Kick-off: collaborative palletizing robot cell

Packing halls with one or two lines want end-of-line palletizing without a fence. Staff there now lift cartons by hand all shift. We will build a complete cell: a six-axis collaborative arm with its controls, a gripper, places for two pallets and a powered carton infeed. We plan 200 cells a year.

Needs and limits:
- Cartons are taped corrugated boxes, 542 x 318 x 365 mm and up to 25 kg, always carried upright.
- The rate is six cartons a minute. At least two cartons must be able to wait on the infeed.
- The upstream line delivers at a roller height of 565 mm.
- Pallets are 1,200 x 1,200 x 150 mm. One is exchanged by pallet truck while the other is being filled. Stacks reach 1.65 m above the floor, out to the pallet's far corners.
- All floor-standing equipment fits in 4.0 x 4.0 m.
- The complete cell with empty pallets weighs no more than 550 kg. A forklift with forks of 150 x 50 mm must be able to move the robot station without the infeed.
- The hall offers one 230 V, 16 A single-phase outlet and air at 0.6 MPa.
- The tool interface is ISO 9409-1-50-4-M6, so that customers can fit their own tools.
- Dusty indoor hall, IP54. No hoses or cables outside the arm that could catch a carton.
- People walk up to it: ISO 10218-2 and ISO/TS 15066 apply. An emergency stop must not drop the carton, and a trapped person must be freed even without mains power.

We are an ordinary automation builder with machining, sheet metal, welding, coating and assembly in house. Our suppliers cover castings of all kinds, forgings, mouldings, extrusions, printed parts, rubber, electronics and drive components.

**Design reasoning**

**What the far corner asks**

The worst carton stands at the pallet's outer corner. With the pallets 750 mm apart and the arm midway, its centre is 332 mm along and 1,416 mm out, so 1,454 mm from the base axis. Payload alone loads the shoulder with 25 x 9.81 x 1.444 = 354 N m. Gripper and tool flange, 6.5 kg, add 92 N m. With the links I estimate 680 N m.

**Where the arm stands**

The arm goes between the pallets, on top of its own controls. A separate cabinet would need another place on the floor and cables between the two. Height matters too. The shoulder axis lies 1,378 mm above the floor, and with links of 810 and 720 mm the gripper face reaches 1,844 mm at the far corner. On a pedestal 600 mm lower it would reach 1,244 mm and miss the stack height. A lifting column would also do, but a fixed one already clears 1.65 m, so the lift has no task.

**Keeping the station on its feet**

Pallets come in from the front and fill both sides from 255 to 1,455 mm behind the front edge, so the base can only widen behind them. That makes a T, 746 mm wide in the stem and 1,505 mm over the wings. The line between a front and a rear foot passes 447 mm from the arm's axis. Counting only 300 kg for the station, it and the carton resist tipping with 325 x 9.81 x 0.447 = 1,425 N m, twice the 680. The shoulder's short peak of 1,512 N m exceeds that. Then the beams for the pallet stops must help, whose outer ends also stand on the floor. From a front foot to a beam's end the line passes at 719 mm, which gives 325 x 9.81 x 0.719 = 2,292 N m. A plain 746 mm rectangle has its feet at 348 mm at best and resists with 1,110 N m, which leaves less for a hard stop.

The wing's front skirt is a channel across the whole base. It carries the side skirts to the rear feet. Two 200 x 100 x 3 tubes form fork pockets. Beams bolted to the wings carry the pallet stops.

**A column inside, a thin cabinet outside**

The cabinet has a door opening in one side and sheet of 1.5 mm, so it should not carry the arm. A 150 x 150 x 5 steel column does. At 680 N m its 938 mm length tilts 680,000 x 938 / (210,000 x 10.2 million) = 0.3 mrad, or 0.4 mm at the tool. The arm plate stands 4 mm clear of the roof, with a foam seal between. Its four M12 screws lie outside the arm's foot, so the arm lifts off complete.

**Six joints in three sizes**

Each joint is a module: frameless 48 V motor, hollow strain wave reducer, spring-applied brake, encoders and drive board. Ratings are the lesser of gear and motor.

| Axis | Holds, tool plumb | Rated / peak |
|---|---|---|
| Base | no weight | 688 / 1,512 N m |
| Shoulder | about 680 N m | 688 / 1,512 N m |
| Elbow | about 325 N m | 382 / 831 N m |
| Wrist pitch | about 48 N m | 52 / 120 N m |
| Wrist roll | near zero | 52 / 120 N m |
| Tool turn | near zero | 33 / 70 N m |

The reducers bring their own output bearings. The base's must also take the 680 N m as a tilting moment, which its supplier has to confirm. The brakes hold through the gearing: 8 x 160 = 1,280 N m at the shoulder, 640 at the elbow, 112 at wrist pitch and roll, and 56 at the tool turn.

A stronger wrist is tempting. Elbow-size reducers weigh 4.5 kg against 0.9 kg, and three of them would add 10.8 x 9.81 x 1.37 = 145 N m at a shoulder with 8 to spare. I keep the small wrist and restrict full cartons to a plumb tool.

**Links and housings**

The upper arm is a 100 x 5 tube of 6061-T6. At its turned-down end, 99 mm across, the shoulder's peak torque gives 1,512,000 / 30,200 = 50 MPa. Tubes are bonded and cross-pinned into turned collars, since welding would soften the alloy and pull the axes out of line.

The seven housings are sand cast in A356. Their branches are wider inside than at the mouth, so they need cores, and 1,400 castings a year in four shapes pay for patterns but hardly for dies. Their three ends are turned. Radial countersunk screws hold each spigot, under a thin aluminium band. Caps are milled with ribs, and on driven joints a post leads the board's heat into them.

**Holding a taped carton**

Side clamps need room between cartons on the pallet. A few large suction cups may land on the tape or a flap gap. I use a foam pad with 43 cells of 24 mm. At 60 kPa they hold 43 x 452 x 0.06 = 1,166 N, 4.8 times the carton's weight. A ball shuts any cell that leaks. Whether corrugated board lets them reach 60 kPa, and its taped flaps carry 25 kg, is to be tested. The ejector sits inside the gripper, so only one 6 mm air tube comes through the arm.

**Bringing the cartons**

The infeed is 1,550 mm long and two cartons take 1,084 mm. Sixteen 50 mm rollers at 100 mm pitch keep at least five under each carton. A 108 rpm gearmotor with 1:1 chain moves them at 3.14 x 50 x 108 / 60 = 283 mm/s. Round belts link the rollers and slip at a finger's pull. The side guides adjust from 384 to 328 mm apart.

**Power, lines and stopping**

Two power wires, a control cable and the air tube run through every hollow shaft but the last, which needs no power wires. They lie in a sleeve of 26 mm bore from base to elbow and 13 mm in the wrist. The arm runs on 48 V.

The stop button cuts the infeed at once. After 0.5 s of controlled braking it removes arm power and brake current. The vacuum valve is open without current, so the carton stays up. A hold-to-run button feeds the brakes from a battery buffer, so that the axis chosen on the screen can be pushed by hand.

**Making, building and servicing**

Base, column and infeed are mostly laser-cut plate and sawn hollow section in S235, welded and powder coated. The cabinet's shell is laser-cut and bent DC01. Neither needs tooling at 200 a year. The column head is faced and its dowel holes reamed after welding, because welding moves them.

Base, beams, column and wired backplate come first. The cabinet is lowered over column and backplate, the rear panel closes it, and the arm is built outward from its foot. Gripper, infeed and pallets follow. A joint's reducer, motor and brake come out as one cartridge. The rear panel unscrews to open the bay behind the column.

**Check against the brief**

- Payload 25 kg: to be tested. With a plumb tool the estimates stay within the ratings, but only just. The shoulder has about 1 % in hand. The wrist pitch has 4 N m, which 16 mm of off-centre load uses up. Before release both must be worked out from weighed parts and real cartons, and if they fall short, these reducers must grow. With arm and tool stretched level and the load's centre at the pad, I estimate 820 N m at the shoulder and 111 at the wrist pitch, over rated and under peak. A carton's centre lies about 180 mm beyond the pad and brings the wrist pitch to about 155 N m, over its peak, so the controller must forbid that pose.
- Six cartons a minute: to be tested. The base turns about 104° to the farthest corner at up to 100°/s, within a 10 s cycle.
- Two cartons waiting: met in length, but not yet safe. Halting a carton by sensor and motor is to be tested. Should either fail, 25 kg would run off the end, so a fixed stop must close it. Its shape and place have to be worked out together with the arm's path, as a plate across both rails is struck by a carton that turns before it is lifted.
- Infeed height 565 mm: met, 540 + 25 mm to the rollers' tops, with levelling feet.
- Pallets and exchange: met for space. Each has its own side, open to the front, and its own stop. Exchanging one beside the moving arm isn't safe until the scanners are in.
- Stack height 1.65 m: met, 1,844 mm at the far corner.
- Floor space: met, 3.62 x 3.28 m of 4.0 x 4.0 m over beam toes, isolator knob and chain guard. Scanners and air tank must find their places within it.
- Mass 550 kg: met on either count without the end stop, the scanners and the air tank, still to be checked with them. The budget is 411 kg, and the summed piece weights come nearer 472 kg. That leaves 78 kg for the end stop, the scanners and a tank whose volume follows from the air consumption still to be tested.
- Forklift: met for a truck whose forks spread to about 1,045 mm over their outsides. The openings are 194 x 94 mm and share 66 mm of height, but the forks must be set 895 mm apart between centres. One pocket sits 28 mm lower than the other, so the station tilts by 1.8° as level forks lift it.
- Supply: designed for 3 kW against 3.68 kW. If the drive supply gives its full 3 kW for a moment, losses and the other loads use up that margin, so the controller must cap the arm's peaks. This is to be tested, as is air consumption.
- Tool interface: met in bolt circle (four M6 on 50 mm), recess (31.5 mm) and pin (6 mm). The plug in the flange's middle stands out, so a tool that uses it needs a hollow centre.
- IP54: lip seals, gaskets and sealant are in place, to be tested.
- Lines inside the arm: met, from the hood at its foot to the bore of the gripper's stem. Their life under twisting is to be tested.
- ISO 10218-2 and ISO/TS 15066: not yet met. At the base's 100°/s the carton moves at 2.5 m/s, too fast for contact, so area scanners must slow the arm. One alone can't see past the cabinet and the stacks, so together they must cover every side. The cell has a connector for one. How many it takes, where they sit and how the others connect has to be worked out. Contact forces are then to be tested, and while someone is near, the slowed arm may fall short of six cartons a minute. By how much has to be worked out from the speed allowed, and put to the buyer.
- Stop without dropping: met for the stop button, not yet for a power cut. Then the carton holds only while the shop's air lasts, as there is no vacuum reservoir. An air tank behind a non-return valve must feed the ejector until staff have lowered the carton with the hold-to-run button. Its volume and place have to be worked out.
- Freeing a person without mains: not yet met, and still to be tested. The buffer can release the brakes, but the force to push an axis through its gearing, and how fast a loaded axis sinks, are not yet known. So that it creeps instead of dropping onto the person, each drive board must short-circuit its motor's windings while the button is held, which makes pushing heavier. The boards can't do so yet, as the stop cuts their gate drivers' supply, so each needs a relay that closes without current.

The model that follows doesn't yet have the infeed's end stop, the scanners, the air tank or the relays for the windings. All four protect people, so the cell can't be released until they are in and tested.

design.py (build123d, millimetres) builds the pieces and their assembly, and ends with product, the parts list, where each made piece names the folder of its shop programs. Part 1 of 4:

FILE: design.py
"""Collaborative palletizing cell: a six-axis arm for 25 kg on a control cabinet, between two pallets, with an infeed conveyor."""

import math
from collections import defaultdict
from dataclasses import dataclass
from functools import cache

from build123d import *


# ---------------------------------------------------------------- base
BASE_L, BASE_W, BASE_H = 1716, 746, 200
WING_X, WING_W = 1456, 1505
DECK_T, SKIRT_T = 5, 3
SKIRT_Z = 5  # the skirts end this far above the floor
SKIRT_H = BASE_H - DECK_T - SKIRT_Z
FORK_X, FORK_Z, FORK_TUBE = 1335, 127, (200, 100, 3)  # middle and section of the rear fork pocket
FORKS = ((FORK_X, FORK_Z), (440, 99))  # the two straddle the centre of mass; the front one lies behind the pallets
CROSS_TUBE, PAD, PAD_T = (60, 100, 3), 300, 15  # under the column
BOSS_D, BOSS_L, BOSS_PROUD = 50, 30, 4
FRONT_FOOT, REAR_FOOT = (56, 240), (1545, 660)
BEAM_TUBE, BEAM_X, BEAM_FROM, BEAM_TO = (80, 100, 3), 1672, 400, 1750
BEAM_Z = BASE_H - DECK_T - BEAM_TUBE[1] / 2
BEAM_BOLTS = (450, 700)
BEAM_EYE_Y = 1685  # a ring on each beam's end seats a lifting hook
STOP_Y, STOP_Z, STOP_L = 1400, 115, BEAM_X - BEAM_TUBE[0] / 2 - WING_X - 2  # with its plug a stop ends in line with the wing, at the pallet's outer runner
BEAM_FOOT_W, BEAM_FOOT_T, BEAM_FOOT_H, BEAM_TOE = 90, 5, 197, 60
SHOE_TUBE, SHOE_L = (80, 50, 3), 70
FRAME_TUBE, FRAME_X, FRAME_L, FRAME_W = (30, 30, 2), 1225, 245, 530  # the frame on the deck that ties the conveyor on
FRAME_SCREWS = 200  # from the middle
SCREW_NOTCH_W, SCREW_NOTCH_H = 12, 5  # in the wing skirt's top edge, under the tips of the frame's rear screws
PALLET, PALLET_H, PALLET_X = 1200, 150, 855
PALLET_SENSOR = (590, 130)  # in each side skirt
GROMMET_XS, WING_PORT_Z, DUCT_X, DUCT_HOLE = (590, 1105), 180, 1530, 20  # the leads go down through the deck, through the wing skirt, and up into the tie bar

# ---------------------------------------------------------------- column, all of it
ARM_X = 852
COLUMN_TUBE, COLUMN_FOOT, COLUMN_FOOT_T = (150, 150, 5), 280, 15
COLUMN_HEAD, COLUMN_HEAD_T, HEAD_STOCK = 170, 19, 1  # the head is faced after welding
COLUMN_BOLTS = [(a * u, b * v) for u, v in ((115, 60), (60, 115)) for a in (1, -1) for b in (1, -1)]
HEAD_BOLTS = [(a * 72, b * 72) for a in (1, -1) for b in (1, -1)]  # outside the foot: the arm lifts off with its plate
HEAD_DOWELS, DOWEL_HOLE, DOWEL_SLOT = [(48, 0), (-48, 0)], 8.05, 9  # the arm plate takes the first in a hole, the second in a slot
GUSSET_W, GUSSET_H, GUSSET_T = 55, 140, 8

# ---------------------------------------------------------------- cabinet, from the middle of its front edge on the deck
CAB_X, CAB_L, CAB_W, CAB_H = 6, 1151, 340, 968
SHEET = 1.5
CAB_CHAMFER, SLOPE_RUN = 24, 284  # the console slopes at 45 degrees
SEAMS, SEAM_GAP = (739, 969), 0.6
SEAM_STRIP = (30, 940)  # behind each seam
CAB_FLANGE, CAB_SCREWS = 24, (120, 360, 600)  # inward flange on the deck
REAR_FLANGE, REAR_SCREWS = 50, 100
DOOR_X0, DOOR_X1, DOOR_Z0, DOOR_Z1, DOOR_CORNER, DOOR_GAP = 57, 625, 34, 941, 241, 3
LOCK_X, LOCK_ZS = 107, (124, 627)
HINGE_OUT, HINGE_BACK, HINGE_NECK, HINGE_T, HINGE_ARM, HINGE_ZS = 40, 12, 58, 6, 280, (75, 850)  # swan-neck hinges behind the wall
SEAL_ROOM, DOOR_SEAL, DOOR_FRAME_T, DOOR_LAP = 2, (4, 3), 3, 14  # the frame stands behind the door, on a packer
DOOR_RIB, RIB_XS, RIB_IN, LOCK_RIB_L, CROSS_RIB_L = (20, 20, 1.5), (182, 570), 20, 730, 250  # they press the seal evenly
HINGE_RIB_L = DOOR_Z1 - DOOR_Z0 - 2 * RIB_IN
VENT, VENT_CUT, SIDE_VENT, FRONT_VENT_Z = 150, 125, (510, 848), 130
PANEL_HOLE = 22.5  # IEC 60947-5-1 hole for 22 mm devices
ISOLATOR_Z, FRONT_BUTTON = 504, (100, 613)
SCREEN, SCREEN_CUT, SCREEN_DOWN = (247, 168), (215, 150), 150
CONTROL_DOWN, CONTROL_PITCH = 313, 55
LAMP = (368, 130)
REAR_SOCKET_Y, REAR_SOCKET_ZS = 125, (200, 287)
REGULATOR_Z, REGULATOR_SCREWS, AIR_INLET = 450, 30, (125, 450)
PANEL_W, PANEL_Z0, PANEL_Z1, PANEL_LAP = 326, 60, 890, 20  # the rear wall's devices sit on a panel that unscrews
PANEL_SCREWS = [(side * (PANEL_W - PANEL_LAP) / 2, PANEL_Z0 + PANEL_LAP / 2 + k * (PANEL_Z1 - PANEL_Z0 - PANEL_LAP) / 3) for k in range(4) for side in (1, -1)]
ELBOW_PORT = (20, 72)  # the air elbow's mouth, aside from its axis and out from the wall
ROOF_HOLE_X, ARM_SOCKET, ARM_PLUG, GROMMET_HOLE = 1044, 40, (30, 45), 25  # the arm plugs in under the hood: the socket's depth and the gland's reach
BACKPLATE_X, BACKPLATE_L, BACKPLATE_H, BACKPLATE_Y, BACKPLATE_T, BACKPLATE_FOOT = 419, 550, 730, -131, 4, 50
BACKPLATE_SCREWS, EARTH_POINT = (-190, 0, 190), (-240, 600)
# Units on the backplate: middle along it, height, width, length, depth
CONTROLLER, MAIN_SUPPLY, CHOPPER, VALVES = (-115, 160, 260, 200, 90), (165, 200, 178, 278, 64), (-115, 350, 220, 80, 60), (165, 640, 110, 60, 45)
BUFFER = (-90, 660, 150, 80, 70)
UNITS = (CONTROLLER, MAIN_SUPPLY, CHOPPER, VALVES, BUFFER)
RAIL_Z, RAIL_L, RAIL_SCREWS = 490, 500, (-235, 0, 235)

# ---------------------------------------------------------------- arm
ROOF_GAP, ROOF_SEAL = 4, (7, 6)  # the column stands free of the roof
PLATE, PLATE_T, PLATE_Z = 190, 27, BASE_H + CAB_H + ROOF_GAP
COLUMN_L = PLATE_Z - COLUMN_HEAD_T - COLUMN_FOOT_T - BASE_H
FOOT_H, FOOT_FLOOR, FOOT_PCD, FOOT_PILOT, FOOT_DOWEL_R, FOOT_PORT_Z = 86, 12, 130, 60, 48, 23
HOOD_L, HOOD_W, HOOD_H, HOOD_Z, HOOD_SCREWS = 148, 200, 56, 10, 60
PORT_COVER, PORT_SCREWS, PORT_APRON = (70, 28, 108), 24, 22  # width, height, and how far its face stands from the axis; it hangs down beside the plate
UPPER_ARM, FOREARM = 810, 720  # between the axes
UPPER_TUBE, FOREARM_TUBE = (100, 5), (75, 4)
TUBE_SKIM, LINK_PIN, LINK_PIN_IN = 1, 5, 8  # a tube's ends are turned down by this much; two cross pins at each end clock and back up the bond
BASE_TURN, SHOULDER_LEAN, ELBOW_BEND = -8.5, 50, 101.5
TURNING_GAP, GASKET_T, GASKET_GAP = 1, 1, 0.8
BOND, JOURNAL_PRESS, RING_PRESS = 0.1, 0.012, 0.02  # play of a bonded seat, and interference under a bearing and under an encoder ring
SEAL_W, SEAL_GAP, SEAL_LIP = 4, 0.3, 0.15  # the lip seal of each turning gap
BAND_T, BAND_SEAT, BAND_WRAP = 0.5, 0.6, 359.5  # a band covers the radial screws of each socket
BOARD_T, BOARD_LIFT, PLATE_LIFT, FLEX_T, BEARING_W = 1.6, 8, 10, 0.8, 7
BRIDGE_H, HEAT_PAD, HEAT_GAP, HEAT_SEAT = 1.1, 2.5, 2.1, 0.8  # a post leads each bridge's heat through a soft pad into the ribbed cap


class JointSize:
    """The sizes of one joint module. z runs from the face that its hub seats on toward the cap; the branch points to +x, the bulge to -x."""

    def __init__(self, **sizes):
        self.__dict__.update(sizes)
        self.rim = self.length - self.cap_t - GASKET_GAP
        self.mouth = self.flange_d + 1
        self.seat = self.face_z + self.reducer_front
        self.ring_top = self.seat + self.ring_t
        self.rear = self.seat + self.reducer_back
        self.input_end = self.rear + 4
        self.stack_0 = self.input_end + self.shaft_flange + self.rotor_m + 1.5 + self.winding * (self.input_d > self.air_gap)  # the windings reach over the shaft's flange where it is small enough
        self.stack_1 = self.stack_0 + self.stack
        self.floor_0 = self.stack_1 + self.winding + 2.5
        self.floor_1 = self.floor_0 + self.floor_t
        self.brake_top = self.floor_1 + self.brake_t
        self.board_z = self.brake_top + BOARD_LIFT
        self.plate_z = self.board_z + BOARD_T + PLATE_LIFT
        self.hub_z = self.output_z - self.hub_floor
        self.land = self.mouth - 2 * self.seal_h
        self.sleeve_0 = self.hub_z + 1.5
        self.sleeve_1 = self.plate_z + 3
        self.ceiling = self.length - self.cap_skin
        self.heat_z = self.board_z + BOARD_T + BRIDGE_H + HEAT_GAP


# The first two rows of each size are the outside
LARGE = JointSize(
    name="Large", r=91, length=224, branch_z=93, branch_r=90.5, branch_l=115, bulge=24, bulge_z=28,
    cap_t=13, cap_round=8, cap_skin=6, rib_pitch=12, groove_w=5, groove_depth=3.5, cap_m=4, cap_screw=12, cap_edge=8,
    wall=6, socket=164, spigot_l=21, hub_d=164, hub_wall=10, hub_floor=10, radial_n=12, radial_m=6, radial_screw=20,
    ratio=160, face_z=8, output_z=-5, seal_h=4, reducer_front=26, reducer_back=50, flange_d=170, flange_t=12, flange_pcd=157, flange_n=16, flange_m=6, flange_screw=25, body_d=140, ring_t=18,
    output_d=118, output_pcd=96, output_n=12, output_m=8, output_screw=20, input_d=70, input_pilot=40,
    rotor_pcd=61, rotor_m=4, rotor_screw=12, shaft_flange=5, rotor_bore=50, shaft_d=40, shaft_bore=32, shaft_flat=2, bearing_d=52,
    stator=115, air_gap=87, stack=35, winding=6, case_wall=3, case_flange=6, case_pcd=130, case_n=6, case_m=5, case_screw=14, floor_t=12,
    brake_d=110, brake_t=17, brake_pcd=98, brake_m=4, brake_screw=25, post_pcd=72, board_r=63, board_ends=(-62, 54), encoder_d=48, encoder_pcd=41, sleeve=(30, 2),
    ring_bore=38, heat_post=(-10, -34, 42, 12), cable_r=76, leads=3, lead_d=4.5)
MEDIUM = JointSize(
    name="Medium", r=76, length=198, branch_z=86, branch_r=71, branch_l=92, bulge=24, bulge_z=25,
    cap_t=12, cap_round=8, cap_skin=6, rib_pitch=10, groove_w=4, groove_depth=3.5, cap_m=4, cap_screw=12, cap_edge=7,
    wall=5, socket=126, spigot_l=15, hub_d=136, hub_wall=9, hub_floor=9, radial_n=10, radial_m=5, radial_screw=16,
    ratio=160, face_z=8, output_z=-3, seal_h=4, reducer_front=22, reducer_back=35, flange_d=141, flange_t=10, flange_pcd=129, flange_n=12, flange_m=5, flange_screw=20, body_d=115, ring_t=14,
    output_d=97, output_pcd=78, output_n=12, output_m=6, output_screw=16, input_d=62, input_pilot=40,
    rotor_pcd=53.5, rotor_m=4, rotor_screw=12, shaft_flange=5, rotor_bore=44, shaft_d=40, shaft_bore=32, shaft_flat=2, bearing_d=52,
    stator=85, air_gap=63, stack=32, winding=5, case_wall=3, case_flange=5, case_pcd=102, case_n=6, case_m=4, case_screw=12, floor_t=12,
    brake_d=86, brake_t=14, brake_pcd=74, brake_m=4, brake_screw=20, post_pcd=72, board_r=63, board_ends=(-62, 54), encoder_d=48, encoder_pcd=41, sleeve=(30, 2),
    ring_bore=38, heat_post=(-10, -34, 42, 12), cable_r=67, leads=3, lead_d=3.6)
SMALL = JointSize(
    name="Small", r=44, length=168, branch_z=84, branch_r=43.5, branch_l=57, bulge=13, bulge_z=25,
    cap_t=9, cap_round=5, cap_skin=4, rib_pitch=6, groove_w=3, groove_depth=2, cap_m=3, cap_screw=10, cap_edge=5.5,
    wall=4, socket=76, spigot_l=12, hub_d=76, hub_wall=7, hub_floor=7, radial_n=6, radial_m=4, radial_screw=12,
    ratio=160, face_z=7, output_z=5, seal_h=3, reducer_front=17, reducer_back=25, flange_d=81, flange_t=7, flange_pcd=74.5, flange_n=12, flange_m=3, flange_screw=14, body_d=68, ring_t=8,
    output_d=58, output_pcd=44, output_n=8, output_m=5, output_screw=14, input_d=41, input_pilot=22,
    rotor_pcd=34, rotor_m=3, rotor_screw=10, shaft_flange=4, rotor_bore=26, shaft_d=20, shaft_bore=16, shaft_flat=0.8, bearing_d=32,
    stator=50, air_gap=35, stack=22, winding=4.5, case_wall=2.5, case_flange=4, case_pcd=61, case_n=4, case_m=3, case_screw=10, floor_t=10,
    brake_d=56, brake_t=14, brake_pcd=46, brake_m=3, brake_screw=20, post_pcd=46, board_r=38, board_ends=(-44, 30), encoder_d=30, encoder_pcd=24, sleeve=(15, 1),
    ring_bore=19, heat_post=(-10, -23, 32, 6), cable_r=36, leads=1, lead_d=3.5)
CAP_RIBS, CAP_SCREW_ANGLE = 6, 55
AIR_TUBE, CONTROL_CABLE = 6, 4
POWER_WIRES = {6: 5, 4: 4.5, 1.5: 2.8}  # silicone wire: its diameter by its section
LEAD_ANGLE, LEAD_GAP = 10, 0.5  # between a motor's leads: at their holes in its case, and where they run side by side
# The two power wires, the control cable and the air tube: where they lie in the foot's port, in a large and a small sleeve, and how far aside they pass a large and a small motor
PORT_SPOTS = ((3, 4), (-3, 4), (4, -2), (-3, -3))
SLEEVE_SPOTS = (((-3, 7), (-7, 1), (4, 5), (3, -5)), ((-1.3, 4.8), (4.9, -0.3), (2.5, 3.4), (-3.2, -1)))
DROPS, DROP_BEND = ((17, 22.5, 11, -14), (15, 11.5, -7.5, -13)), 27
# Sockets on the large and the small board: 48 V toward the sleeve, toward the branch and, behind a fuse, toward the wrist; the control cable in and out; motor, brake, output encoder, gripper
BOARD_PLUGS = (dict(sleeve=(-29, 39), branch=(5, 47), wrist=(46, 20), buses=((-4, 28), (32, 22)), motor=(-10, -47), brake=(-55, 0), encoder=(31, 0)),
               dict(sleeve=(-19, 30), branch=(-3, 32), buses=((-17, 22), (22, 13)), motor=(-10, -31), brake=(-39, 0), encoder=(22, 0), tool=(22, -12)))
LYING_PLUG, UPRIGHT_PLUG, SIGNAL_PLUG_H = (27, 6, 11), (19, 5), 6  # mated: an XT90's reach from its socket's middle, height and pitch; an XT30's height and pitch
READER_OUT = 4
# Collars: the joint size whose branch takes it, the tube, its outline from the branch's face outward (radius, height), and the height of the tube's seat
SHOULDER_COLLAR = (LARGE, UPPER_TUBE, [(90.5, 0), (90.5, 7), (72, 26), (56, 32)], -18)
UPPER_ELBOW_COLLAR = (MEDIUM, UPPER_TUBE, [(71, 0), (71, 6), (69, 8), (69, 15), (62, 18), (54, 40)], -12)
LOWER_ELBOW_COLLAR = (MEDIUM, FOREARM_TUBE, [(71, 0), (71, 4), (68, 7), (50, 9), (43, 22), (43, 56)], -12)
WRIST_COLLAR = (SMALL, FOREARM_TUBE, [(43.5, 0), (43.5, 52), (42.5, 53)], 3)

# ---------------------------------------------------------------- gripper
TOOL_FLANGE_H, TOOL_D, TOOL_PCD, TOOL_PILOT = 32, 63, 50, 31.5  # ISO 9409-1-50-4-M6
STEM_D, STEM_BORE, STEM_H, STEM_FLANGE_D, STEM_FLANGE_T, STEM_FILLET = 35, 22, 175, 70, 8, 2
TOOL_SOCKET, TOOL_RECESS, TOOL_FLOOR, TOOL_PLUG = 16, 5, 13, (20, 36)  # in the middle of the flange: its length inward and outward
GRIPPER_L, GRIPPER_W, LID_T, CHAMBER_H, FOAM_T = 380, 250, 8, 25, 12
CHAMBER_WALL, CHAMBER_FLOOR, CHAMBER_R, VALVE_PLATE_T = 12, 8, 12, 1.5
VALVE_PITCH, VALVE_BALL, VALVE_POCKET, VALVE_DEPTH, VALVE_SEAT, FOAM_HOLE = 40, 5, 6.5, 6.5, 3, 24
VALVE_INLET, INLET_ASIDE = 3, 1.6  # off the middle, so that the ball cannot shut it and the carton is let go at once
VALVE_BLEED, BLEED_ASIDE = 0.6, 2.6  # beside each seat: a shut cell recovers, and without a carton the vacuum stays too weak to read as a grip
VALVES_AT = [((i - (8 - j % 2) / 2) * VALVE_PITCH, (j - 2) * VALVE_PITCH * 1.1) for j in range(5) for i in range(9 - j % 2)]
EJECTOR, EJECTOR_X, EJECTOR_SCREWS, EXHAUST_X = (150, 48, 14), 45, (50, 110), 82
AIR_PORT_Y, SENSOR_PORT_Y, PORT_DEPTH = -3.3, 3.9, 9  # under the stem
CARTON_L, CARTON_W = 542, 318

# ---------------------------------------------------------------- conveyor
CONVEYOR_X, CONVEYOR_L, CONVEYOR_W, CONVEYOR_TOP = 1681, 1550, 476, 563
RAIL_TUBE, LEG_TUBE, TIE_TUBE, CROSS_TIE_TUBE, TOP_TIE_TUBE = (80, 40, 5), (80, 40, 3), (40, 40, 2), (40, 40, 5), (25, 25, 3)  # tapped walls are one screw diameter thick
RAIL_Y, RAIL_MID = (CONVEYOR_W - RAIL_TUBE[1]) / 2, CONVEYOR_TOP - RAIL_TUBE[0] / 2
CLEAR_W = CONVEYOR_W - 2 * RAIL_TUBE[1]
LEG_XS, LEG_Z, LEG_PLATE_T, TIE_Z, TOP_TIE_XS = (1770, 3000), 95, 12, 180, (1740, 2956)
DUCT_END = 3060
ROLLER_D, ROLLER_L, ROLLER_Z, ROLLER_PITCH, ROLLERS = 50, 380, 540, 100, 16
ROLLER_XS = [CONVEYOR_X + ROLLER_D / 2 + k * ROLLER_PITCH for k in range(ROLLERS)]
COMB_T, COMB_H, AXLE_D, AXLE_FLATS = 5, 50, 12, 10
BELT_D, BELT_R, BELT_YS = 5, 21.5, (140, 165)  # round belts from roller to roller, which slip at a finger's pull
GUIDE_POST, CHAIN_SET = (16, 5), 2  # the motor slides this far each way to tension the chain
GUIDE_T, GUIDE_H, GUIDE_FACE, GUIDE_FOOT, GUIDE_LIFT = 3, 48, 192, 52, 8
GUIDE_Y, GUIDE_SET, GUIDE_SCREWS = 210, 28, (-520, 0, 520)  # in their slots the guides close to 10 over the carton's width
SHAFT_D, SHAFT_FROM, SHAFT_TO, BUSH_D = 15, -215, 285, 21
CHAIN_PITCH, SPROCKET_TEETH, CHAIN_LINKS, CHAIN_Y = 8, 15, 60, 255  # ISO 606 05B-1
CHAIN_ROLLER, CHAIN_INSIDE, CHAIN_PLATE, SPROCKET_HUB = 5, 3, 7.1, 28
CHAIN_SPAN = (CHAIN_LINKS - SPROCKET_TEETH) / 2 * CHAIN_PITCH
SPROCKET_R = CHAIN_PITCH / 2 / math.sin(math.pi / SPROCKET_TEETH)
MOTOR_X, MOTOR_Y, MOTOR_SQUARE, MOTOR_L, MOTOR_SCREWS = 3107, 203, 104, 238, 42
MOTOR_Z = ROLLER_Z - math.sqrt(CHAIN_SPAN**2 - (ROLLER_XS[-1] - MOTOR_X) ** 2)
GUARD_X, GUARD_L, GUARD_H, GUARD_DEPTH, GUARD_LAP, GUARD_SCREWS = 3138, 206, 236, 62, 20, 60

# ---------------------------------------------------------------- standard screws
PITCH = {2.5: 0.45, 3: 0.5, 4: 0.7, 5: 0.8, 6: 1, 8: 1.25, 10: 1.5, 12: 1.75, 16: 2}
CLEARANCE = {2.5: 2.9, 3: 3.4, 4: 4.5, 5: 5.5, 6: 6.6, 8: 9, 10: 11, 12: 13.5}
HEAD = {2.5: 4.5, 3: 5.5, 4: 7, 5: 8.5, 6: 10, 8: 13, 10: 16, 12: 18, 16: 24}
KEY = {2.5: 2, 3: 2.5, 4: 3, 5: 4, 6: 5, 8: 6, 10: 8, 12: 10, 16: 14}
NUT = {4: (7, 3.2), 5: (8, 4.7), 12: (18, 10.8)}
WELD_NUT = {5: (10, 4), 10: (17, 8)}  # DIN 929
SINK = 0.3  # countersunk heads lie this far under the face

# ================================================================ features that the pieces share
UP = (Align.CENTER, Align.CENTER, Align.MIN)
DOWN = (Align.CENTER, Align.CENTER, Align.MAX)


def frame(origin, z, x=None):
    return Location(Plane(origin, x_dir=x, z_dir=z) if x else Plane(origin, z_dir=z))


def on_face(points, z, out=1):
    """Spots on a level face; a spot's z points out of the work."""
    return [frame((x, y, z), (0, 0, out), (1, 0, 0)) for x, y in points]


def circle_of(pcd, count, start=0):
    turns = [math.radians(start + 360 * k / count) for k in range(count)]
    return [(pcd / 2 * math.cos(a), pcd / 2 * math.sin(a)) for a in turns]


def slip(bore):
    """The radius of a pilot that slides into that bore."""
    return (bore - (0.1 if bore > 100 else 0.06 if bore > 45 else 0.04)) / 2


def corners(x, y):
    return [(a * x, b * y) for a in (1, -1) for b in (1, -1)]


def round_about(d, count, z):
    """Radial spots on a cylinder about z."""
    return [frame((x, y, z), (x, y, 0), (0, 0, 1)) for x, y in circle_of(d, count, 180 / count)]


@dataclass
class Holes:
    """Equal holes. A tapped one has its thread's diameter; where it is blind, the drill goes on below the thread."""

    spots: list
    d: float
    depth: float
    tapped: bool = False
    blind: bool = False
    reamed: bool = False
    sink: float = 0  # mouth of a 90 degree countersink
    counter: tuple = ()  # diameter and depth of a counterbore
    fine: float = 0  # the pitch of a fine thread

    @property
    def pitch(self):
        return self.fine or PITCH[self.d]

    @property
    def drill_depth(self):
        return self.depth + (2 * self.pitch if self.tapped and self.blind else 0)


def drill(*patterns):
    for holes in patterns:
        r, over = holes.d / 2, 0 if holes.blind else 0.5
        if holes.counter:
            side = [(holes.counter[0] / 2, 0.5), (holes.counter[0] / 2, -holes.counter[1]), (r, -holes.counter[1])]
        elif holes.sink:
            side = [(holes.sink / 2 + 0.5, 0.5), (r, r - holes.sink / 2)]
        else:
            side = [(r, 0.5)]
        side.append((r, -holes.depth - over))
        if holes.tapped and holes.blind:
            core = r - holes.pitch / 2
            side += [(core, -holes.depth), (core, -holes.drill_depth)]
        tip = 0.6 * r if holes.reamed and holes.blind else 0
        cutter = Solid.revolve(half_section([(0, 0.5), *side, (0, side[-1][1] - tip)]), 360, Axis.Z)
        add([cutter.moved(spot) for spot in holes.spots], mode=Mode.SUBTRACT)


def countersunk(spots, m, depth):
    return Holes(spots, CLEARANCE[m], depth, sink=round(2.24 * m + 2 * SINK, 1))  # ISO 10642


def threads(*patterns):
    """The tapped holes of a bought unit."""
    return [{"male": False, "d": h.d, "pitch": h.pitch, "from": tuple(s.position), "to": tuple((s * Pos(0, 0, -h.depth)).position)} for h in patterns for s in h.spots]


def chamfered(points):
    """An outline in which each corner with a third number is chamfered by that much."""
    out = []
    for k, p in enumerate(points):
        if len(p) == 2:
            out.append(p)
            continue
        for q in (points[k - 1], points[(k + 1) % len(points)]):
            share = p[2] / math.dist(p[:2], q[:2])
            out.append((p[0] + (q[0] - p[0]) * share, p[1] + (q[1] - p[1]) * share))
    return out


def half_section(points):
    """The face to revolve about z, from (radius, height) corners."""
    return Face(Wire.make_polygon([(r, 0, z) for r, z in chamfered(points)]))


def ring_section(inner_d, outer_d, z0, z1):
    return half_section([(inner_d / 2, z0), (outer_d / 2, z0), (outer_d / 2, z1), (inner_d / 2, z1)])


def outline(points, plane=Plane.XY):
    return Face(Wire.make_polygon([plane.from_local_coords(p) for p in points]))


def slab(plane, points, t):
    """A flat of sheet on the plane."""
    extrude(outline(points, plane), t, dir=plane.z_dir)


def pierce(plane, t, rounds=(), windows=()):
    """Cut-outs in a flat: rounds are (x, y, diameter), windows (x, y, width, height)."""
    cuts = [Face(Wire.make_circle(d / 2, Plane(plane.from_local_coords((x, y)), z_dir=plane.z_dir))) for x, y, d in rounds]
    cuts += [outline(oblong(x - w / 2, x + w / 2, y - h / 2, y + h / 2), plane) for x, y, w, h in windows]
    extrude(cuts, t, dir=plane.z_dir, mode=Mode.SUBTRACT)


def oblong(x0, x1, y0, y1):
    return [(x0, y0), (x1, y0), (x1, y1), (x0, y1)]


def bend_radius(t):
    return t if t < 5 else 1.2 * t


def setback(t, angle=90):
    """From the outer corner of a bend to where the flat ends."""
    return (bend_radius(t) + t) * math.tan(math.radians(abs(angle)) / 2)


def bend(plane, a, b, angle, t):
    """Bends the sheet at its edge a-b, which has the metal on its left, toward the plane's z if the angle is positive.
    Gives the plane of the next flat: its origin in the middle of the bend's end, y leading away from it, x toward a."""
    a, b = plane.from_local_coords(a), plane.from_local_coords(b)
    along, up = (a - b).normalized(), plane.z_dir
    axis = Axis((a + b) / 2 + up * (bend_radius(t) + t if angle > 0 else -bend_radius(t)), along if angle > 0 else -along)
    add(Solid.revolve(Face(Wire.make_polygon([a, b, b + up * t, a + up * t])), abs(angle), axis))
    turn = Axis((0, 0, 0), axis.direction)
    return Plane(axis.position + ((a + b) / 2 - axis.position).rotate(turn, abs(angle)), x_dir=along, z_dir=up.rotate(turn, abs(angle)))


def flange(plane, a, b, angle, t, length):
    """A bend and a plain flat of that length after it."""
    leg, half = bend(plane, a, b, angle, t), math.dist(a, b) / 2
    slab(leg, oblong(-half, half, 0, length), t)
    return leg


def box_tube(section, length, *patterns):
    """Hollow section, centred on its length, which lies along z."""
    w, h, wall = section
    with BuildPart() as tube:
        with BuildSketch():
            RectangleRounded(w, h, 1.5 * wall)
            RectangleRounded(w - 2 * wall, h - 2 * wall, 0.5 * wall, mode=Mode.SUBTRACT)
        extrude(amount=length / 2, both=True)
        drill(*patterns)
    return tube.part


def round_tube(section, length):
    with BuildPart() as tube:
        revolve(ring_section(section[0] - 2 * section[1], section[0], 0, length), Axis.Z)
    return tube.part


def turned(profile, *patterns):
    with BuildPart() as piece:
        revolve(half_section(profile), Axis.Z)
        drill(*patterns)
    return piece.part


def flat_plate(points, t, rounds=(), windows=(), patterns=()):
    with BuildPart() as plate:
        slab(Plane.XY, points, t)
        if rounds or windows:
            pierce(Plane.XY, t, rounds, windows)
        drill(*patterns)
    return plate.part


# ================================================================ base and column
def deck_holes():
    spots = [(CAB_X + x, side * (CAB_W / 2 - CAB_FLANGE + 9)) for x in CAB_SCREWS for side in (1, -1)]
    spots += [(CAB_X + CAB_L + REAR_FLANGE - 18, side * REAR_SCREWS) for side in (1, -1)]
    spots += [(CAB_X + BACKPLATE_X + x, BACKPLATE_Y + BACKPLATE_FOOT - 18) for x in BACKPLATE_SCREWS]
    spots += [(FRAME_X + x, side * FRAME_SCREWS) for x in (FRAME_TUBE[0] / 2, FRAME_L - FRAME_TUBE[0] / 2) for side in (1, -1)]
    return [Holes(on_face(spots, DECK_T), 5, DECK_T, tapped=True)]


def make_deck():
    half = [(0, BASE_W / 2), (WING_X, BASE_W / 2), (WING_X, WING_W / 2), (BASE_L, WING_W / 2)]
    rounds = [(ARM_X + x, y, CLEARANCE[12]) for x, y in COLUMN_BOLTS] + [(x, side * y, BOSS_D + 0.4) for x, y in (FRONT_FOOT, REAR_FOOT) for side in (1, -1)]
    rounds += [(x, 0, GROMMET_HOLE) for x in GROMMET_XS] + [(DUCT_X, 0, DUCT_HOLE)]
    return flat_plate([(x, -y) for x, y in half] + half[::-1], DECK_T, rounds, patterns=deck_holes())


def make_front_skirt():
    return flat_plate(oblong(-BASE_W / 2, BASE_W / 2, 0, SKIRT_H), SKIRT_T)


def side_skirt_holes():
    return [Holes(on_face([(PALLET_SENSOR[0], PALLET_SENSOR[1] - SKIRT_Z)], SKIRT_T), 22, SKIRT_T, tapped=True, fine=1)]


def make_side_skirt():
    w, h, wall = FORK_TUBE
    return flat_plate(oblong(SKIRT_T, WING_X, 0, SKIRT_H), SKIRT_T, windows=[(x, z - SKIRT_Z, w - 2 * wall, h - 2 * wall) for x, z in FORKS], patterns=side_skirt_holes())


def make_wing_skirt():
    """From one wing's corner to the other, and on to the stop beams. It is the beam by which the side skirts rest on the rear feet."""
    reach, half = WING_W / 2 - setback(SKIRT_T), SKIRT_H / 2
    with BuildPart() as skirt:
        slab(Plane.XY, oblong(-reach, reach, -half, half), SKIRT_T)
        for side in (1, -1):
            flange(Plane.XY, (side * reach, -side * half), (side * reach, side * half), 90, SKIRT_T, BEAM_X - BEAM_TUBE[0] / 2 - 3 - WING_X - setback(SKIRT_T))
        notches = [(side * FRAME_SCREWS, half, SCREW_NOTCH_W, 2 * SCREW_NOTCH_H) for side in (1, -1)]
        pierce(Plane.XY, SKIRT_T, [(0, WING_PORT_Z - SKIRT_Z - half, DUCT_HOLE)], notches)
    return skirt.part


def make_rear_skirt():
    return flat_plate(oblong(-WING_W / 2, WING_W / 2, 0, SKIRT_H), SKIRT_T, [(side * y, BEAM_Z - SKIRT_Z, CLEARANCE[10]) for y in BEAM_BOLTS for side in (1, -1)])


def make_cross_tube():
    return box_tube(CROSS_TUBE, BASE_W - 2 * SKIRT_T)


def make_fork_tube():
    return box_tube(FORK_TUBE, BASE_W - 2 * SKIRT_T)


def column_pad_holes():
    return [Holes(on_face(COLUMN_BOLTS, PAD_T), 12, PAD_T, tapped=True)]


def make_column_pad():
    return flat_plate(oblong(-PAD / 2, PAD / 2, -PAD / 2, PAD / 2), PAD_T, patterns=column_pad_holes())


def foot_boss_profile():
    return [(0, 0), (BOSS_D / 2, 0, 1), (BOSS_D / 2, BOSS_L, 1), (0, BOSS_L)]


def foot_boss_holes():
    return [Holes(on_face([(0, 0)], BOSS_L), 16, BOSS_L, tapped=True)]


def make_foot_boss():
    return turned(foot_boss_profile(), *foot_boss_holes())


def stop_beam_holes(hand):
    """hand: 1 for the beam on the vent side, -1 for that on the door side; the nuts are welded in through the large holes."""
    (w, h, wall), middle = BEAM_TUBE, (BEAM_FROM + BEAM_TO) / 2
    bolts, nuts = ([frame((side * w / 2, 0, y - middle), (side, 0, 0)) for y in BEAM_BOLTS] for side in (1, -1))
    eyes = [frame((0, hand * h / 2, BEAM_EYE_Y - middle), (0, hand, 0))]
    return [Holes(bolts, CLEARANCE[10], wall), Holes(nuts, 25, wall), Holes(eyes, 18, wall)]


def make_stop_beam(hand):
    return box_tube(BEAM_TUBE, BEAM_TO - BEAM_FROM, *stop_beam_holes(hand))


def make_pallet_stop():
    return box_tube(FRAME_TUBE, STOP_L)


def make_beam_foot():
    """End plate of a stop beam; its toe takes an M16 floor anchor."""
    half, t = BEAM_FOOT_W / 2, BEAM_FOOT_T
    with BuildPart() as foot:
        slab(Plane.XY, chamfered([(-half, setback(t)), (half, setback(t)), (half, BEAM_FOOT_H, 4), (-half, BEAM_FOOT_H, 4)]), t)
        toe = flange(Plane.XY, (-half, setback(t)), (half, setback(t)), 90, t, BEAM_TOE - setback(t))
        pierce(toe, t, [(0, 29, 18)])
    return foot.part


def make_beam_shoe():
    return box_tube(SHOE_TUBE, SHOE_L)


def frame_bar_holes():
    _, h, wall = FRAME_TUBE
    return [Holes([frame((0, side * h / 2, z), (0, side, 0)) for z in (FRAME_SCREWS, -FRAME_SCREWS)], d, wall) for side, d in ((1, 11), (-1, CLEARANCE[5]))]


def make_frame_bar():
    return box_tube(FRAME_TUBE, FRAME_W - 2 * FRAME_TUBE[0], *frame_bar_holes())


def make_frame_end():
    return box_tube(FRAME_TUBE, FRAME_L)


def tie_bar_holes():
    (_, h, wall), middle = FRAME_TUBE, (FRAME_X + FRAME_L + DUCT_END) / 2
    screws = [Holes([frame((0, side * h / 2, x - middle), (0, side, 0)) for x in LEG_XS], d, wall) for side, d in ((1, 11), (-1, CLEARANCE[5]))]
    return [*screws, Holes([frame((0, -h / 2, DUCT_X - middle), (0, -1, 0))], DUCT_HOLE, wall), Holes([frame((-h / 2, 0, LEG_XS[0] - 30 - middle), (-1, 0, 0))], 16, wall)]


def make_tie_bar():
    """Ties the conveyor to the base, and carries its leads."""
    return box_tube(FRAME_TUBE, DUCT_END - FRAME_X - FRAME_L, *tie_bar_holes())


def make_column():
    return box_tube(COLUMN_TUBE, COLUMN_L)


def make_column_foot():
    half = COLUMN_FOOT / 2
    return flat_plate(chamfered([(x, y, 25) for x, y in oblong(-half, half, -half, half)]), COLUMN_FOOT_T, [(x, y, CLEARANCE[12]) for x, y in COLUMN_BOLTS] + [(0, 0, 60)])


def column_head_holes():
    return [Holes(on_face(HEAD_BOLTS, COLUMN_HEAD_T), 12, COLUMN_HEAD_T, tapped=True), Holes(on_face(HEAD_DOWELS, COLUMN_HEAD_T), 8, 10, blind=True, reamed=True)]


def column_head_blank(t, patterns=()):
    half = COLUMN_HEAD / 2
    return flat_plate(chamfered([(x, y, 2) for x, y in oblong(-half, half, -half, half)]), t, [(0, 0, 50)], patterns=patterns)


def make_column_head():
    return column_head_blank(COLUMN_HEAD_T, column_head_holes())


def make_gusset():
    return flat_plate([(0, 0), (GUSSET_W, 0), (GUSSET_W, 12), (12, GUSSET_H), (0, GUSSET_H)], GUSSET_T)


# ================================================================ cabinet
KNEE = CAB_H - SLOPE_RUN  # where the console meets the front
UNDER_KNEE = KNEE - SHEET * math.sqrt(2)  # the console's underside, carried on to the front face
SLOPE = Plane((SLOPE_RUN, 0, CAB_H), x_dir=(0, -1, 0), z_dir=(-1, 0, 1))  # the console's face, from its upper edge
ROOF = Plane((0, 0, CAB_H), x_dir=(1, 0, 0), z_dir=(0, 0, -1))
FRONT = Plane((0, 0, 0), x_dir=(0, 1, 0), z_dir=(1, 0, 0))


def door_outline(grow):
    corner = DOOR_CORNER + grow * (2 - math.sqrt(2))
    x0, x1, z0, z1 = DOOR_X0 - grow, DOOR_X1 + grow, DOOR_Z0 - grow, DOOR_Z1 + grow
    return [(x0, z0), (x1, z0), (x1, z1), (x0 + corner, z1), (x0, z1 - corner)]


def side_wall(inward):
    """A side of the cabinet in the plane of its sheet, with its flange on the deck toward +z or -z."""
    low, top, end = setback(SHEET), CAB_H - SHEET, SEAMS[0] - SEAM_GAP / 2
    slab(Plane.XY, chamfered([(CAB_CHAMFER, 0), (50, 0), (50, low + 2), (52, low + 2), (52, low), (end - 32, low), (end - 32, low + 2), (end - 30, low + 2), (end - 30, 0), (end, 0), (end, top),
                              (top - UNDER_KNEE, top, 1), (CAB_CHAMFER, UNDER_KNEE + CAB_CHAMFER)]), SHEET)
    leg = flange(Plane.XY, (52, low), (end - 32, low), 90 * inward, SHEET, CAB_FLANGE - low)
    pierce(leg, SHEET, [((20 + end) / 2 - x, CAB_FLANGE - low - 9, CLEARANCE[5]) for x in CAB_SCREWS])


def make_door_side():
    with BuildPart() as side:
        side_wall(1)
        extrude(outline(door_outline(DOOR_GAP)), SHEET, dir=(0, 0, 1), mode=Mode.SUBTRACT)
    return side.part


def make_vent_side():
    with BuildPart() as side:
        side_wall(-1)
        pierce(Plane.XY, SHEET, windows=[(*SIDE_VENT, VENT_CUT, VENT_CUT)])
    return side.part


def make_front_panel():
    half, top = CAB_W / 2 - CAB_CHAMFER - setback(SHEET, 45), KNEE - SHEET / math.sqrt(2)
    facet = CAB_CHAMFER * math.sqrt(2) - setback(SHEET, 45) - SHEET / math.sqrt(2)
    with BuildPart() as panel:
        slab(FRONT, oblong(-half, half, 0, top), SHEET)
        for side in (1, -1):
            ends = [(side * half, 0), (side * half, top - 1)][::side]
            leg, middle = bend(FRONT, *ends, 45, SHEET), (top - 1) / 2
            slab(leg, [(side * middle, 0), (side * middle, facet), (-side * (middle + facet / math.sqrt(2)), facet), (-side * middle, 0)], SHEET)
        pierce(FRONT, SHEET, [(0, ISOLATOR_Z, PANEL_HOLE)] + [(side * FRONT_BUTTON[0], FRONT_BUTTON[1], PANEL_HOLE) for side in (1, -1)], [(0, FRONT_VENT_Z, VENT_CUT, VENT_CUT)])
    return panel.part


SCREEN_STUDS = corners(SCREEN[0] / 2 - 7.5, SCREEN[1] / 2 - 25)


def make_console():
    half, back = CAB_W / 2, setback(SHEET, 45)
    length = SLOPE_RUN * math.sqrt(2) - back
    with BuildPart() as console:
        slab(ROOF, oblong(SLOPE_RUN + back, SEAMS[0], -half, half), SHEET)
        pierce(ROOF, SHEET, [(LAMP[0], side * LAMP[1], PANEL_HOLE) for side in (1, -1)])
        slope = bend(ROOF, (SLOPE_RUN + back, half), (SLOPE_RUN + back, -half), 45, SHEET)
        cut = length - CAB_CHAMFER * math.sqrt(2)
        slab(slope, [(-half, 0), (half, 0), (half, cut), (half - CAB_CHAMFER, length), (CAB_CHAMFER - half, length), (-half, cut)], SHEET)
        controls = [(k * CONTROL_PITCH, CONTROL_DOWN - back, PANEL_HOLE) for k in range(-2, 3)]
        pierce(slope, SHEET, controls + [(x, SCREEN_DOWN - back + y, CLEARANCE[4]) for x, y in SCREEN_STUDS], [(0, SCREEN_DOWN - back, *SCREEN_CUT)])
    return console.part


def make_column_cover():
    return flat_plate(oblong(SEAM_GAP / 2, SEAMS[1] - SEAMS[0] - SEAM_GAP / 2, 0, CAB_H - SHEET), SHEET)


def make_rear_cover():
    """In the plane of the rear wall, z into the cabinet."""
    half, low, foot = CAB_W / 2 - setback(SHEET), setback(SHEET), CAB_W / 2 - 10
    top = CAB_H - SHEET
    with BuildPart() as cover:
        slab(Plane.XY, [(-half, 0), (-foot - 2, 0), (-foot - 2, low + 2), (-foot, low + 2), (-foot, low), (foot, low), (foot, low + 2), (foot + 2, low + 2), (foot + 2, 0), (half, 0), (half, top), (-half, top)], SHEET)
        for side in (1, -1):
            flange(Plane.XY, *[(side * half, 0), (side * half, top)][::side], 90, SHEET, CAB_L - SEAMS[1] - SEAM_GAP / 2 - setback(SHEET))
        toe = flange(Plane.XY, (-foot, low), (foot, low), -90, SHEET, REAR_FLANGE - bend_radius(SHEET))
        pierce(toe, SHEET, [(side * REAR_SCREWS, REAR_FLANGE - bend_radius(SHEET) - 18, CLEARANCE[5]) for side in (1, -1)])
        pierce(Plane.XY, SHEET, [(x, z, CLEARANCE[5]) for x, z in PANEL_SCREWS], [panel_opening()])
    return cover.part


def panel_opening():
    return 0, (PANEL_Z0 + PANEL_Z1) / 2, PANEL_W - 2 * PANEL_LAP, PANEL_Z1 - PANEL_Z0 - 2 * PANEL_LAP


def panel_flat(t, rounds=(), windows=()):
    rim = chamfered([(x, z, 3) for x, z in oblong(-PANEL_W / 2, PANEL_W / 2, PANEL_Z0, PANEL_Z1)])
    return flat_plate(rim, t, [(x, z, CLEARANCE[5]) for x, z in PANEL_SCREWS] + list(rounds), windows)


def make_rear_panel():
    """z into the cabinet. It comes away on the slack of its leads, and opens the bay behind the column."""
    sockets = [(side * REAR_SOCKET_Y, z, PANEL_HOLE) for z in REAR_SOCKET_ZS for side in (1, -1)] + [(*AIR_INLET, PANEL_HOLE)]
    return panel_flat(SHEET, sockets + [(side * REGULATOR_SCREWS, REGULATOR_Z + 35, CLEARANCE[5]) for side in (1, -1)])


def make_panel_gasket():
    return panel_flat(GASKET_T, windows=[panel_opening()])


def make_rear_roof():
    opening = COLUMN_HEAD + 4
    return flat_plate(oblong(0, CAB_L - SEAMS[0], -CAB_W / 2, CAB_W / 2), SHEET, [(ROOF_HOLE_X - SEAMS[0], 0, ARM_SOCKET + 0.5)], [(ARM_X - CAB_X - SEAMS[0], 0, opening, opening)])


def make_door():
    return flat_plate(door_outline(0), SHEET, [(LOCK_X, z, PANEL_HOLE) for z in LOCK_ZS])


def door_ring(outer, inner, t):
    """A band along the door's edge, between two distances outside of it."""
    with BuildPart() as ring:
        slab(Plane.XY, door_outline(outer), t)
        extrude(outline(door_outline(inner)), t, dir=(0, 0, 1), mode=Mode.SUBTRACT)
    return ring.part


def make_door_packer():
    return door_ring(DOOR_GAP + 15, DOOR_GAP + 1, SEAL_ROOM)


def make_door_frame():
    """Carries the seal; the lock tongues catch behind it, and the hinges' arms stop on it."""
    return door_ring(DOOR_GAP + 11, -DOOR_LAP, DOOR_FRAME_T)


def make_door_seal():
    return door_ring(-4, -4 - DOOR_SEAL[0], DOOR_SEAL[1])


def make_seam_strip():
    w, h = SEAM_STRIP
    return flat_plate(oblong(-w / 2, w / 2, 0, h), SHEET)


def make_door_rib(length):
    return box_tube(DOOR_RIB, length)


def unit_ears(unit):
    return corners(unit[2] / 2 - 15, unit[3] / 2 + 8)


def backplate_holes():
    spots = [(unit[0] + x, unit[1] + y) for unit in UNITS for x, y in unit_ears(unit)]
    return [Holes(on_face(spots + [(x, RAIL_Z) for x in RAIL_SCREWS] + [EARTH_POINT], 0), 4, BACKPLATE_T, tapped=True)]


def make_backplate():
    """In the plane of its face, z toward the door."""
    plane, half, low = Plane.XY.offset(-BACKPLATE_T), BACKPLATE_L / 2, setback(BACKPLATE_T)
    with BuildPart() as plate:
        slab(plane, chamfered([(-half, low), (half, low), (half, BACKPLATE_H, 10), (-half, BACKPLATE_H, 10)]), BACKPLATE_T)
        toe = flange(plane, (-half, low), (half, low), 90, BACKPLATE_T, BACKPLATE_FOOT - bend_radius(BACKPLATE_T))
        pierce(toe, BACKPLATE_T, [(x, BACKPLATE_FOOT - bend_radius(BACKPLATE_T) - 18, CLEARANCE[5]) for x in BACKPLATE_SCREWS])
        pierce(plane, BACKPLATE_T, windows=[(BACKPLATE_X - x, 30, 70, 24) for x in CAB_SCREWS[1:]])  # for the key to the screws behind it
        drill(*backplate_holes())
    return plate.part


# ================================================================ conveyor; the rails lie with x up and y across
def rail_spot(x, y, z, out):
    return frame((z - RAIL_MID, y, x - CONVEYOR_X - CONVEYOR_L / 2), out)

def rail_holes(driven):
    """Placed, the rail's y points to the cell's -y."""
    _, h, wall = RAIL_TUBE
    side, middle = 1 if driven else -1, CONVEYOR_X + CONVEYOR_L / 2
    top = [rail_spot(middle + x, side * (RAIL_Y - GUIDE_Y), CONVEYOR_TOP, (1, 0, 0)) for x in GUIDE_SCREWS]
    top += [rail_spot(GUARD_X + x, -9, CONVEYOR_TOP, (1, 0, 0)) for x in (GUARD_SCREWS, -GUARD_SCREWS) if driven]
    shaft = [rail_spot(ROLLER_XS[-1], way * h / 2, ROLLER_Z, (0, way, 0)) for way in ((1, -1) if driven else (-1,))]
    return [Holes(top, 5, wall, tapped=True), Holes(shaft, BUSH_D + 1, wall)]


def make_drive_rail():
    return box_tube(RAIL_TUBE, CONVEYOR_L, *rail_holes(True))


def make_plain_rail():
    return box_tube(RAIL_TUBE, CONVEYOR_L, *rail_holes(False))


def make_leg():
    return box_tube(LEG_TUBE, CONVEYOR_TOP - RAIL_TUBE[0] - LEG_Z)


def leg_plate_holes():
    return [Holes(on_face([(0, 0)], LEG_PLATE_T), 12, LEG_PLATE_T, tapped=True)]


def make_leg_plate():
    w, h, _ = RAIL_TUBE
    return flat_plate(chamfered([(x, y, 3) for x, y in oblong(-w / 2, w / 2, -h / 2, h / 2)]), LEG_PLATE_T, patterns=leg_plate_holes())


def make_stretcher():
    return box_tube(TIE_TUBE, LEG_XS[1] - LEG_XS[0] - RAIL_TUBE[0])


def cross_tie_holes():
    _, h, wall = CROSS_TIE_TUBE
    return [Holes([frame((0, h / 2, 0), (0, 1, 0))], 5, wall, tapped=True)]


def make_cross_tie():
    return box_tube(CROSS_TIE_TUBE, CLEAR_W, *cross_tie_holes())


def top_tie_holes():
    _, h, wall = TOP_TIE_TUBE
    return [Holes([frame((0, h / 2, z), (0, 1, 0)) for z in (12, -12)], 3, wall, tapped=True)]


def make_top_tie():
    return box_tube(TOP_TIE_TUBE, CLEAR_W, *top_tie_holes())


def comb_holes():
    return [Holes(on_face([(ROLLER_XS[-1] - CONVEYOR_X, ROLLER_Z - CONVEYOR_TOP)], COMB_T), BUSH_D, COMB_T, reamed=True)]


def make_comb():
    """The roller axles drop into its slots."""
    depth = CONVEYOR_TOP - ROLLER_Z + AXLE_D / 2
    with BuildPart() as comb:
        slab(Plane.XY, oblong(0, CONVEYOR_L, -COMB_H, 0), COMB_T)
        pierce(Plane.XY, COMB_T, windows=[(x - CONVEYOR_X, 0, AXLE_FLATS + 0.4, 2 * depth) for x in ROLLER_XS[:-1]])
        drill(*comb_holes())
    return comb.part


def make_motor_plate():
    half, top = MOTOR_SQUARE / 2 + 8, CONVEYOR_TOP - RAIL_TUBE[0] - MOTOR_Z
    slant = math.degrees(math.atan2(ROLLER_Z - MOTOR_Z, ROLLER_XS[-1] - MOTOR_X))
    with BuildPart() as plate:
        slab(Plane.XY, chamfered([(-half, -half, 6), (half, -half, 6), (half, top), (-half, top)]), COMB_T)
        with BuildSketch():
            SlotCenterToCenter(2 * CHAIN_SET, 32.5, slant)
            with Locations(corners(MOTOR_SCREWS, MOTOR_SCREWS)):
                SlotCenterToCenter(2 * CHAIN_SET, CLEARANCE[6], slant)
        extrude(amount=COMB_T, mode=Mode.SUBTRACT)
    return plate.part


def make_chain_guard():
    """A tray in the plane of its outer face; the upper flange laps over the rail."""
    x, y, back = GUARD_L / 2 - setback(SHEET), GUARD_H / 2 - setback(SHEET), setback(SHEET)
    with BuildPart() as guard:
        slab(Plane.XY, chamfered([(a, b, 1.5) for a, b in oblong(-x, x, -y, y)]), SHEET)
        for a, b in (((1.5 - x, -y), (x - 1.5, -y)), ((x, 1.5 - y), (x, y - 1.5)), ((-x, y - 1.5), (-x, 1.5 - y))):
            flange(Plane.XY, a, b, 90, SHEET, GUARD_DEPTH - back)
        top = flange(Plane.XY, (x - 1.5, y), (1.5 - x, y), 90, SHEET, GUARD_DEPTH + GUARD_LAP - back)
        pierce(top, SHEET, [(side * GUARD_SCREWS, GUARD_DEPTH + 11 - back, CLEARANCE[5]) for side in (1, -1)])
    return guard.part


def make_guard_back():
    """Closes the guard under the rail; the motor's shaft passes through it, and the driver for its screws"""
    x, top = GUARD_L / 2 - SHEET - 1, CONVEYOR_TOP - RAIL_TUBE[0] - MOTOR_Z
    holes = [(MOTOR_X - GUARD_X, 0, SHAFT_D + 5)] + [(MOTOR_X - GUARD_X + u, v, HEAD[6] + 1) for u, v in corners(MOTOR_SCREWS, MOTOR_SCREWS)]
    return flat_plate(oblong(LEG_XS[1] + RAIL_TUBE[0] / 2 - GUARD_X, x, CONVEYOR_TOP + 2 * SHEET + 1 - GUARD_H - MOTOR_Z, top), SHEET, holes)


def make_guide():
    """An angle in the plane of its foot, y outward from its face."""
    half, back = (CONVEYOR_L - 6) / 2, setback(GUIDE_T)
    with BuildPart() as guide:
        slab(Plane.XY, oblong(-half, half, back, GUIDE_FOOT), GUIDE_T)
        flange(Plane.XY, (-half, back), (half, back), 90, GUIDE_T, GUIDE_H - back)
        with BuildSketch():
            with Locations([(x, GUIDE_Y - GUIDE_FACE + GUIDE_SET / 2) for x in GUIDE_SCREWS]):
                SlotCenterToCenter(GUIDE_SET, CLEARANCE[5], 90)
        extrude(amount=GUIDE_T, mode=Mode.SUBTRACT)
    return guide.part


def make_guide_post():
    return round_tube(GUIDE_POST, GUIDE_LIFT)


# ================================================================ arm: foot
def arm_plate_holes():
    rear = [frame((PLATE / 2, side * HOOD_SCREWS, HOOD_Z + 8), (1, 0, 0)) for side in (1, -1)]
    return [Holes(on_face(HEAD_BOLTS, PLATE_T), CLEARANCE[12], PLATE_T, counter=(20, 13)), Holes(on_face(circle_of(FOOT_PCD, 8, 22.5), PLATE_T), 10, PLATE_T, tapped=True),
            Holes(on_face([(0, FOOT_DOWEL_R)], PLATE_T), 8, 10, blind=True, reamed=True), Holes(rear, 5, 10, tapped=True, blind=True),
            Holes(on_face(HEAD_DOWELS[:1], PLATE_T), DOWEL_HOLE, PLATE_T, reamed=True)]


def make_arm_plate():
    with BuildPart() as plate:
        with BuildSketch():
            RectangleRounded(PLATE, PLATE, 4)
            Circle(FOOT_PILOT / 2, mode=Mode.SUBTRACT)
            with Locations(HEAD_DOWELS[1]):
                SlotOverall(DOWEL_SLOT, DOWEL_HOLE, mode=Mode.SUBTRACT)
        extrude(amount=PLATE_T)
        drill(*arm_plate_holes())
    return plate.part


def arm_foot_profile():
    r, bore, pilot = LARGE.r, LARGE.socket / 2, slip(FOOT_PILOT)
    return [(20, -4), (pilot, -4, 0.8), (pilot, 0), (r, 0, 0.5), *band_seat(LARGE, r, FOOT_H), (bore, FOOT_H, 0.8), (bore, FOOT_FLOOR), (20, FOOT_FLOOR, 0.5)]


def port_cover_spots(y):
    return [frame((side * PORT_SCREWS, y, PORT_COVER[1] / 2 + 1), (0, 1, 0)) for side in (1, -1)]


def arm_foot_holes():
    s = LARGE
    return [Holes(on_face(circle_of(FOOT_PCD, 8, 22.5), 0, -1), CLEARANCE[10], FOOT_FLOOR), Holes(on_face([(0, FOOT_DOWEL_R)], 0, -1), 8.05, FOOT_FLOOR, reamed=True),
            socket_holes(s, Pos(0, 0, FOOT_H), s.r, s.socket),
            Holes([frame((s.r, 0, FOOT_PORT_Z), (1, 0, 0))], DUCT_HOLE, 10), Holes(port_cover_spots(88.5), 4, 11, tapped=True)]


def make_arm_foot():
    return turned(arm_foot_profile(), *arm_foot_holes())


def make_port_cover():
    """Covers the place for a side outlet, which this cell leaves undrilled."""
    w, h, face = PORT_COVER
    with BuildPart() as cover:
        with BuildSketch(Plane.XY.offset(1)):
            with Locations((0, face - 15)):
                RectangleRounded(w, 30, 3)
            Circle(LARGE.r, mode=Mode.SUBTRACT)
        extrude(amount=h)
        with BuildSketch(Plane.XY.offset(1)):
            with Locations((0, (face + PLATE / 2 + 1) / 2)):
                RectangleRounded(w, face - PLATE / 2 - 1, 3)
        extrude(amount=-PORT_APRON - 1)
        with Locations((0, face - 23, h / 2 + 1)):
            Box(30, 40, h - 6, mode=Mode.SUBTRACT)
        drill(Holes(port_cover_spots(face), CLEARANCE[4], 24, counter=(8, 8)))
    return cover.part


def make_hood():
    """Covers the harness between roof and foot; in the plane of its top, z down."""
    x, y, back = HOOD_L / 2 - setback(SHEET), HOOD_W / 2 - setback(SHEET), setback(SHEET)
    with BuildPart() as hood:
        slab(Plane.XY, chamfered([(a, b, 1.5) for a, b in oblong(-x, x, -y, y)]), SHEET)
        edges = (((1.5 - x, -y), (x - 1.5, -y)), ((x - 1.5, y), (1.5 - x, y)), ((x, 1.5 - y), (x, y - 1.5)), ((-x, y - 1.5), (-x, 1.5 - y)))
        *_, rear, front = [flange(Plane.XY, a, b, 90, SHEET, HOOD_H - back) for a, b in edges]
        low = HOOD_H - 8 - back
        pierce(rear, SHEET, [(side * HOOD_SCREWS, low, 10) for side in (1, -1)])  # for the key
        port, notch = HOOD_Z + HOOD_H - PLATE_T - FOOT_PORT_Z - back, DUCT_HOLE + 2
        pierce(front, SHEET, [(side * HOOD_SCREWS, low, CLEARANCE[5]) for side in (1, -1)] + [(0, port, notch)])
        pierce(front, SHEET, windows=[(0, port + HOOD_H / 2, notch, HOOD_H)])  # it lifts off over the harness
    return hood.part


# ================================================================ arm: housings and caps
def branch_frame(s):
    """The end face of a housing's branch."""
    return frame((s.branch_l, 0, s.branch_z), (1, 0, 0), (0, 0, 1))


def socket_spots(s, d):
    """The radial screws of a socket or spigot whose shoulder lies at z = 0."""
    return round_about(d, s.radial_n, 0.5 - s.spigot_l / 2)


def socket_holes(s, socket, r, bore):
    """Through the wall of a socket whose outside has that radius."""
    return countersunk([socket * p for p in socket_spots(s, 2 * (r - BAND_SEAT))], s.radial_m, r - BAND_SEAT - bore / 2)


def seat_length(s):
    """A band's seat runs just past the countersunk heads."""
    return round(s.spigot_l / 2 + 1.12 * s.radial_m - 0.2, 1)


def band_seat(s, r, end=0):
    """The corners of the rebate at a socket's end."""
    start = end - seat_length(s)
    return [(r, start), (r - BAND_SEAT, start), (r - BAND_SEAT, end)]


def band_sizes(s, r):
    """Its outer radius and its width."""
    return r - BAND_SEAT + BOND / 2 + BAND_T, seat_length(s) - 0.3


def make_band(s, r):
    outer, width = band_sizes(s, r)
    with BuildPart() as band:
        revolve(ring_section(2 * (outer - BAND_T), 2 * outer, -width, 0), Axis.Z, BAND_WRAP)
    return band.part


def cap_spots(s):
    r, a = s.r - s.cap_edge, math.radians(CAP_SCREW_ANGLE)
    return [(r, 0)] + [(-s.bulge - r * math.cos(a), side * r * math.sin(a)) for side in (1, -1)]


def cap_boss_r(s):
    return s.cap_m + 1.5


def oval(s, r, z):
    """The section of a housing with its bulge."""
    with BuildSketch(Plane.XY.offset(z)) as section:
        with Locations((-s.bulge / 2, 0)):
            SlotCenterToCenter(s.bulge, 2 * r)
    return section.sketch
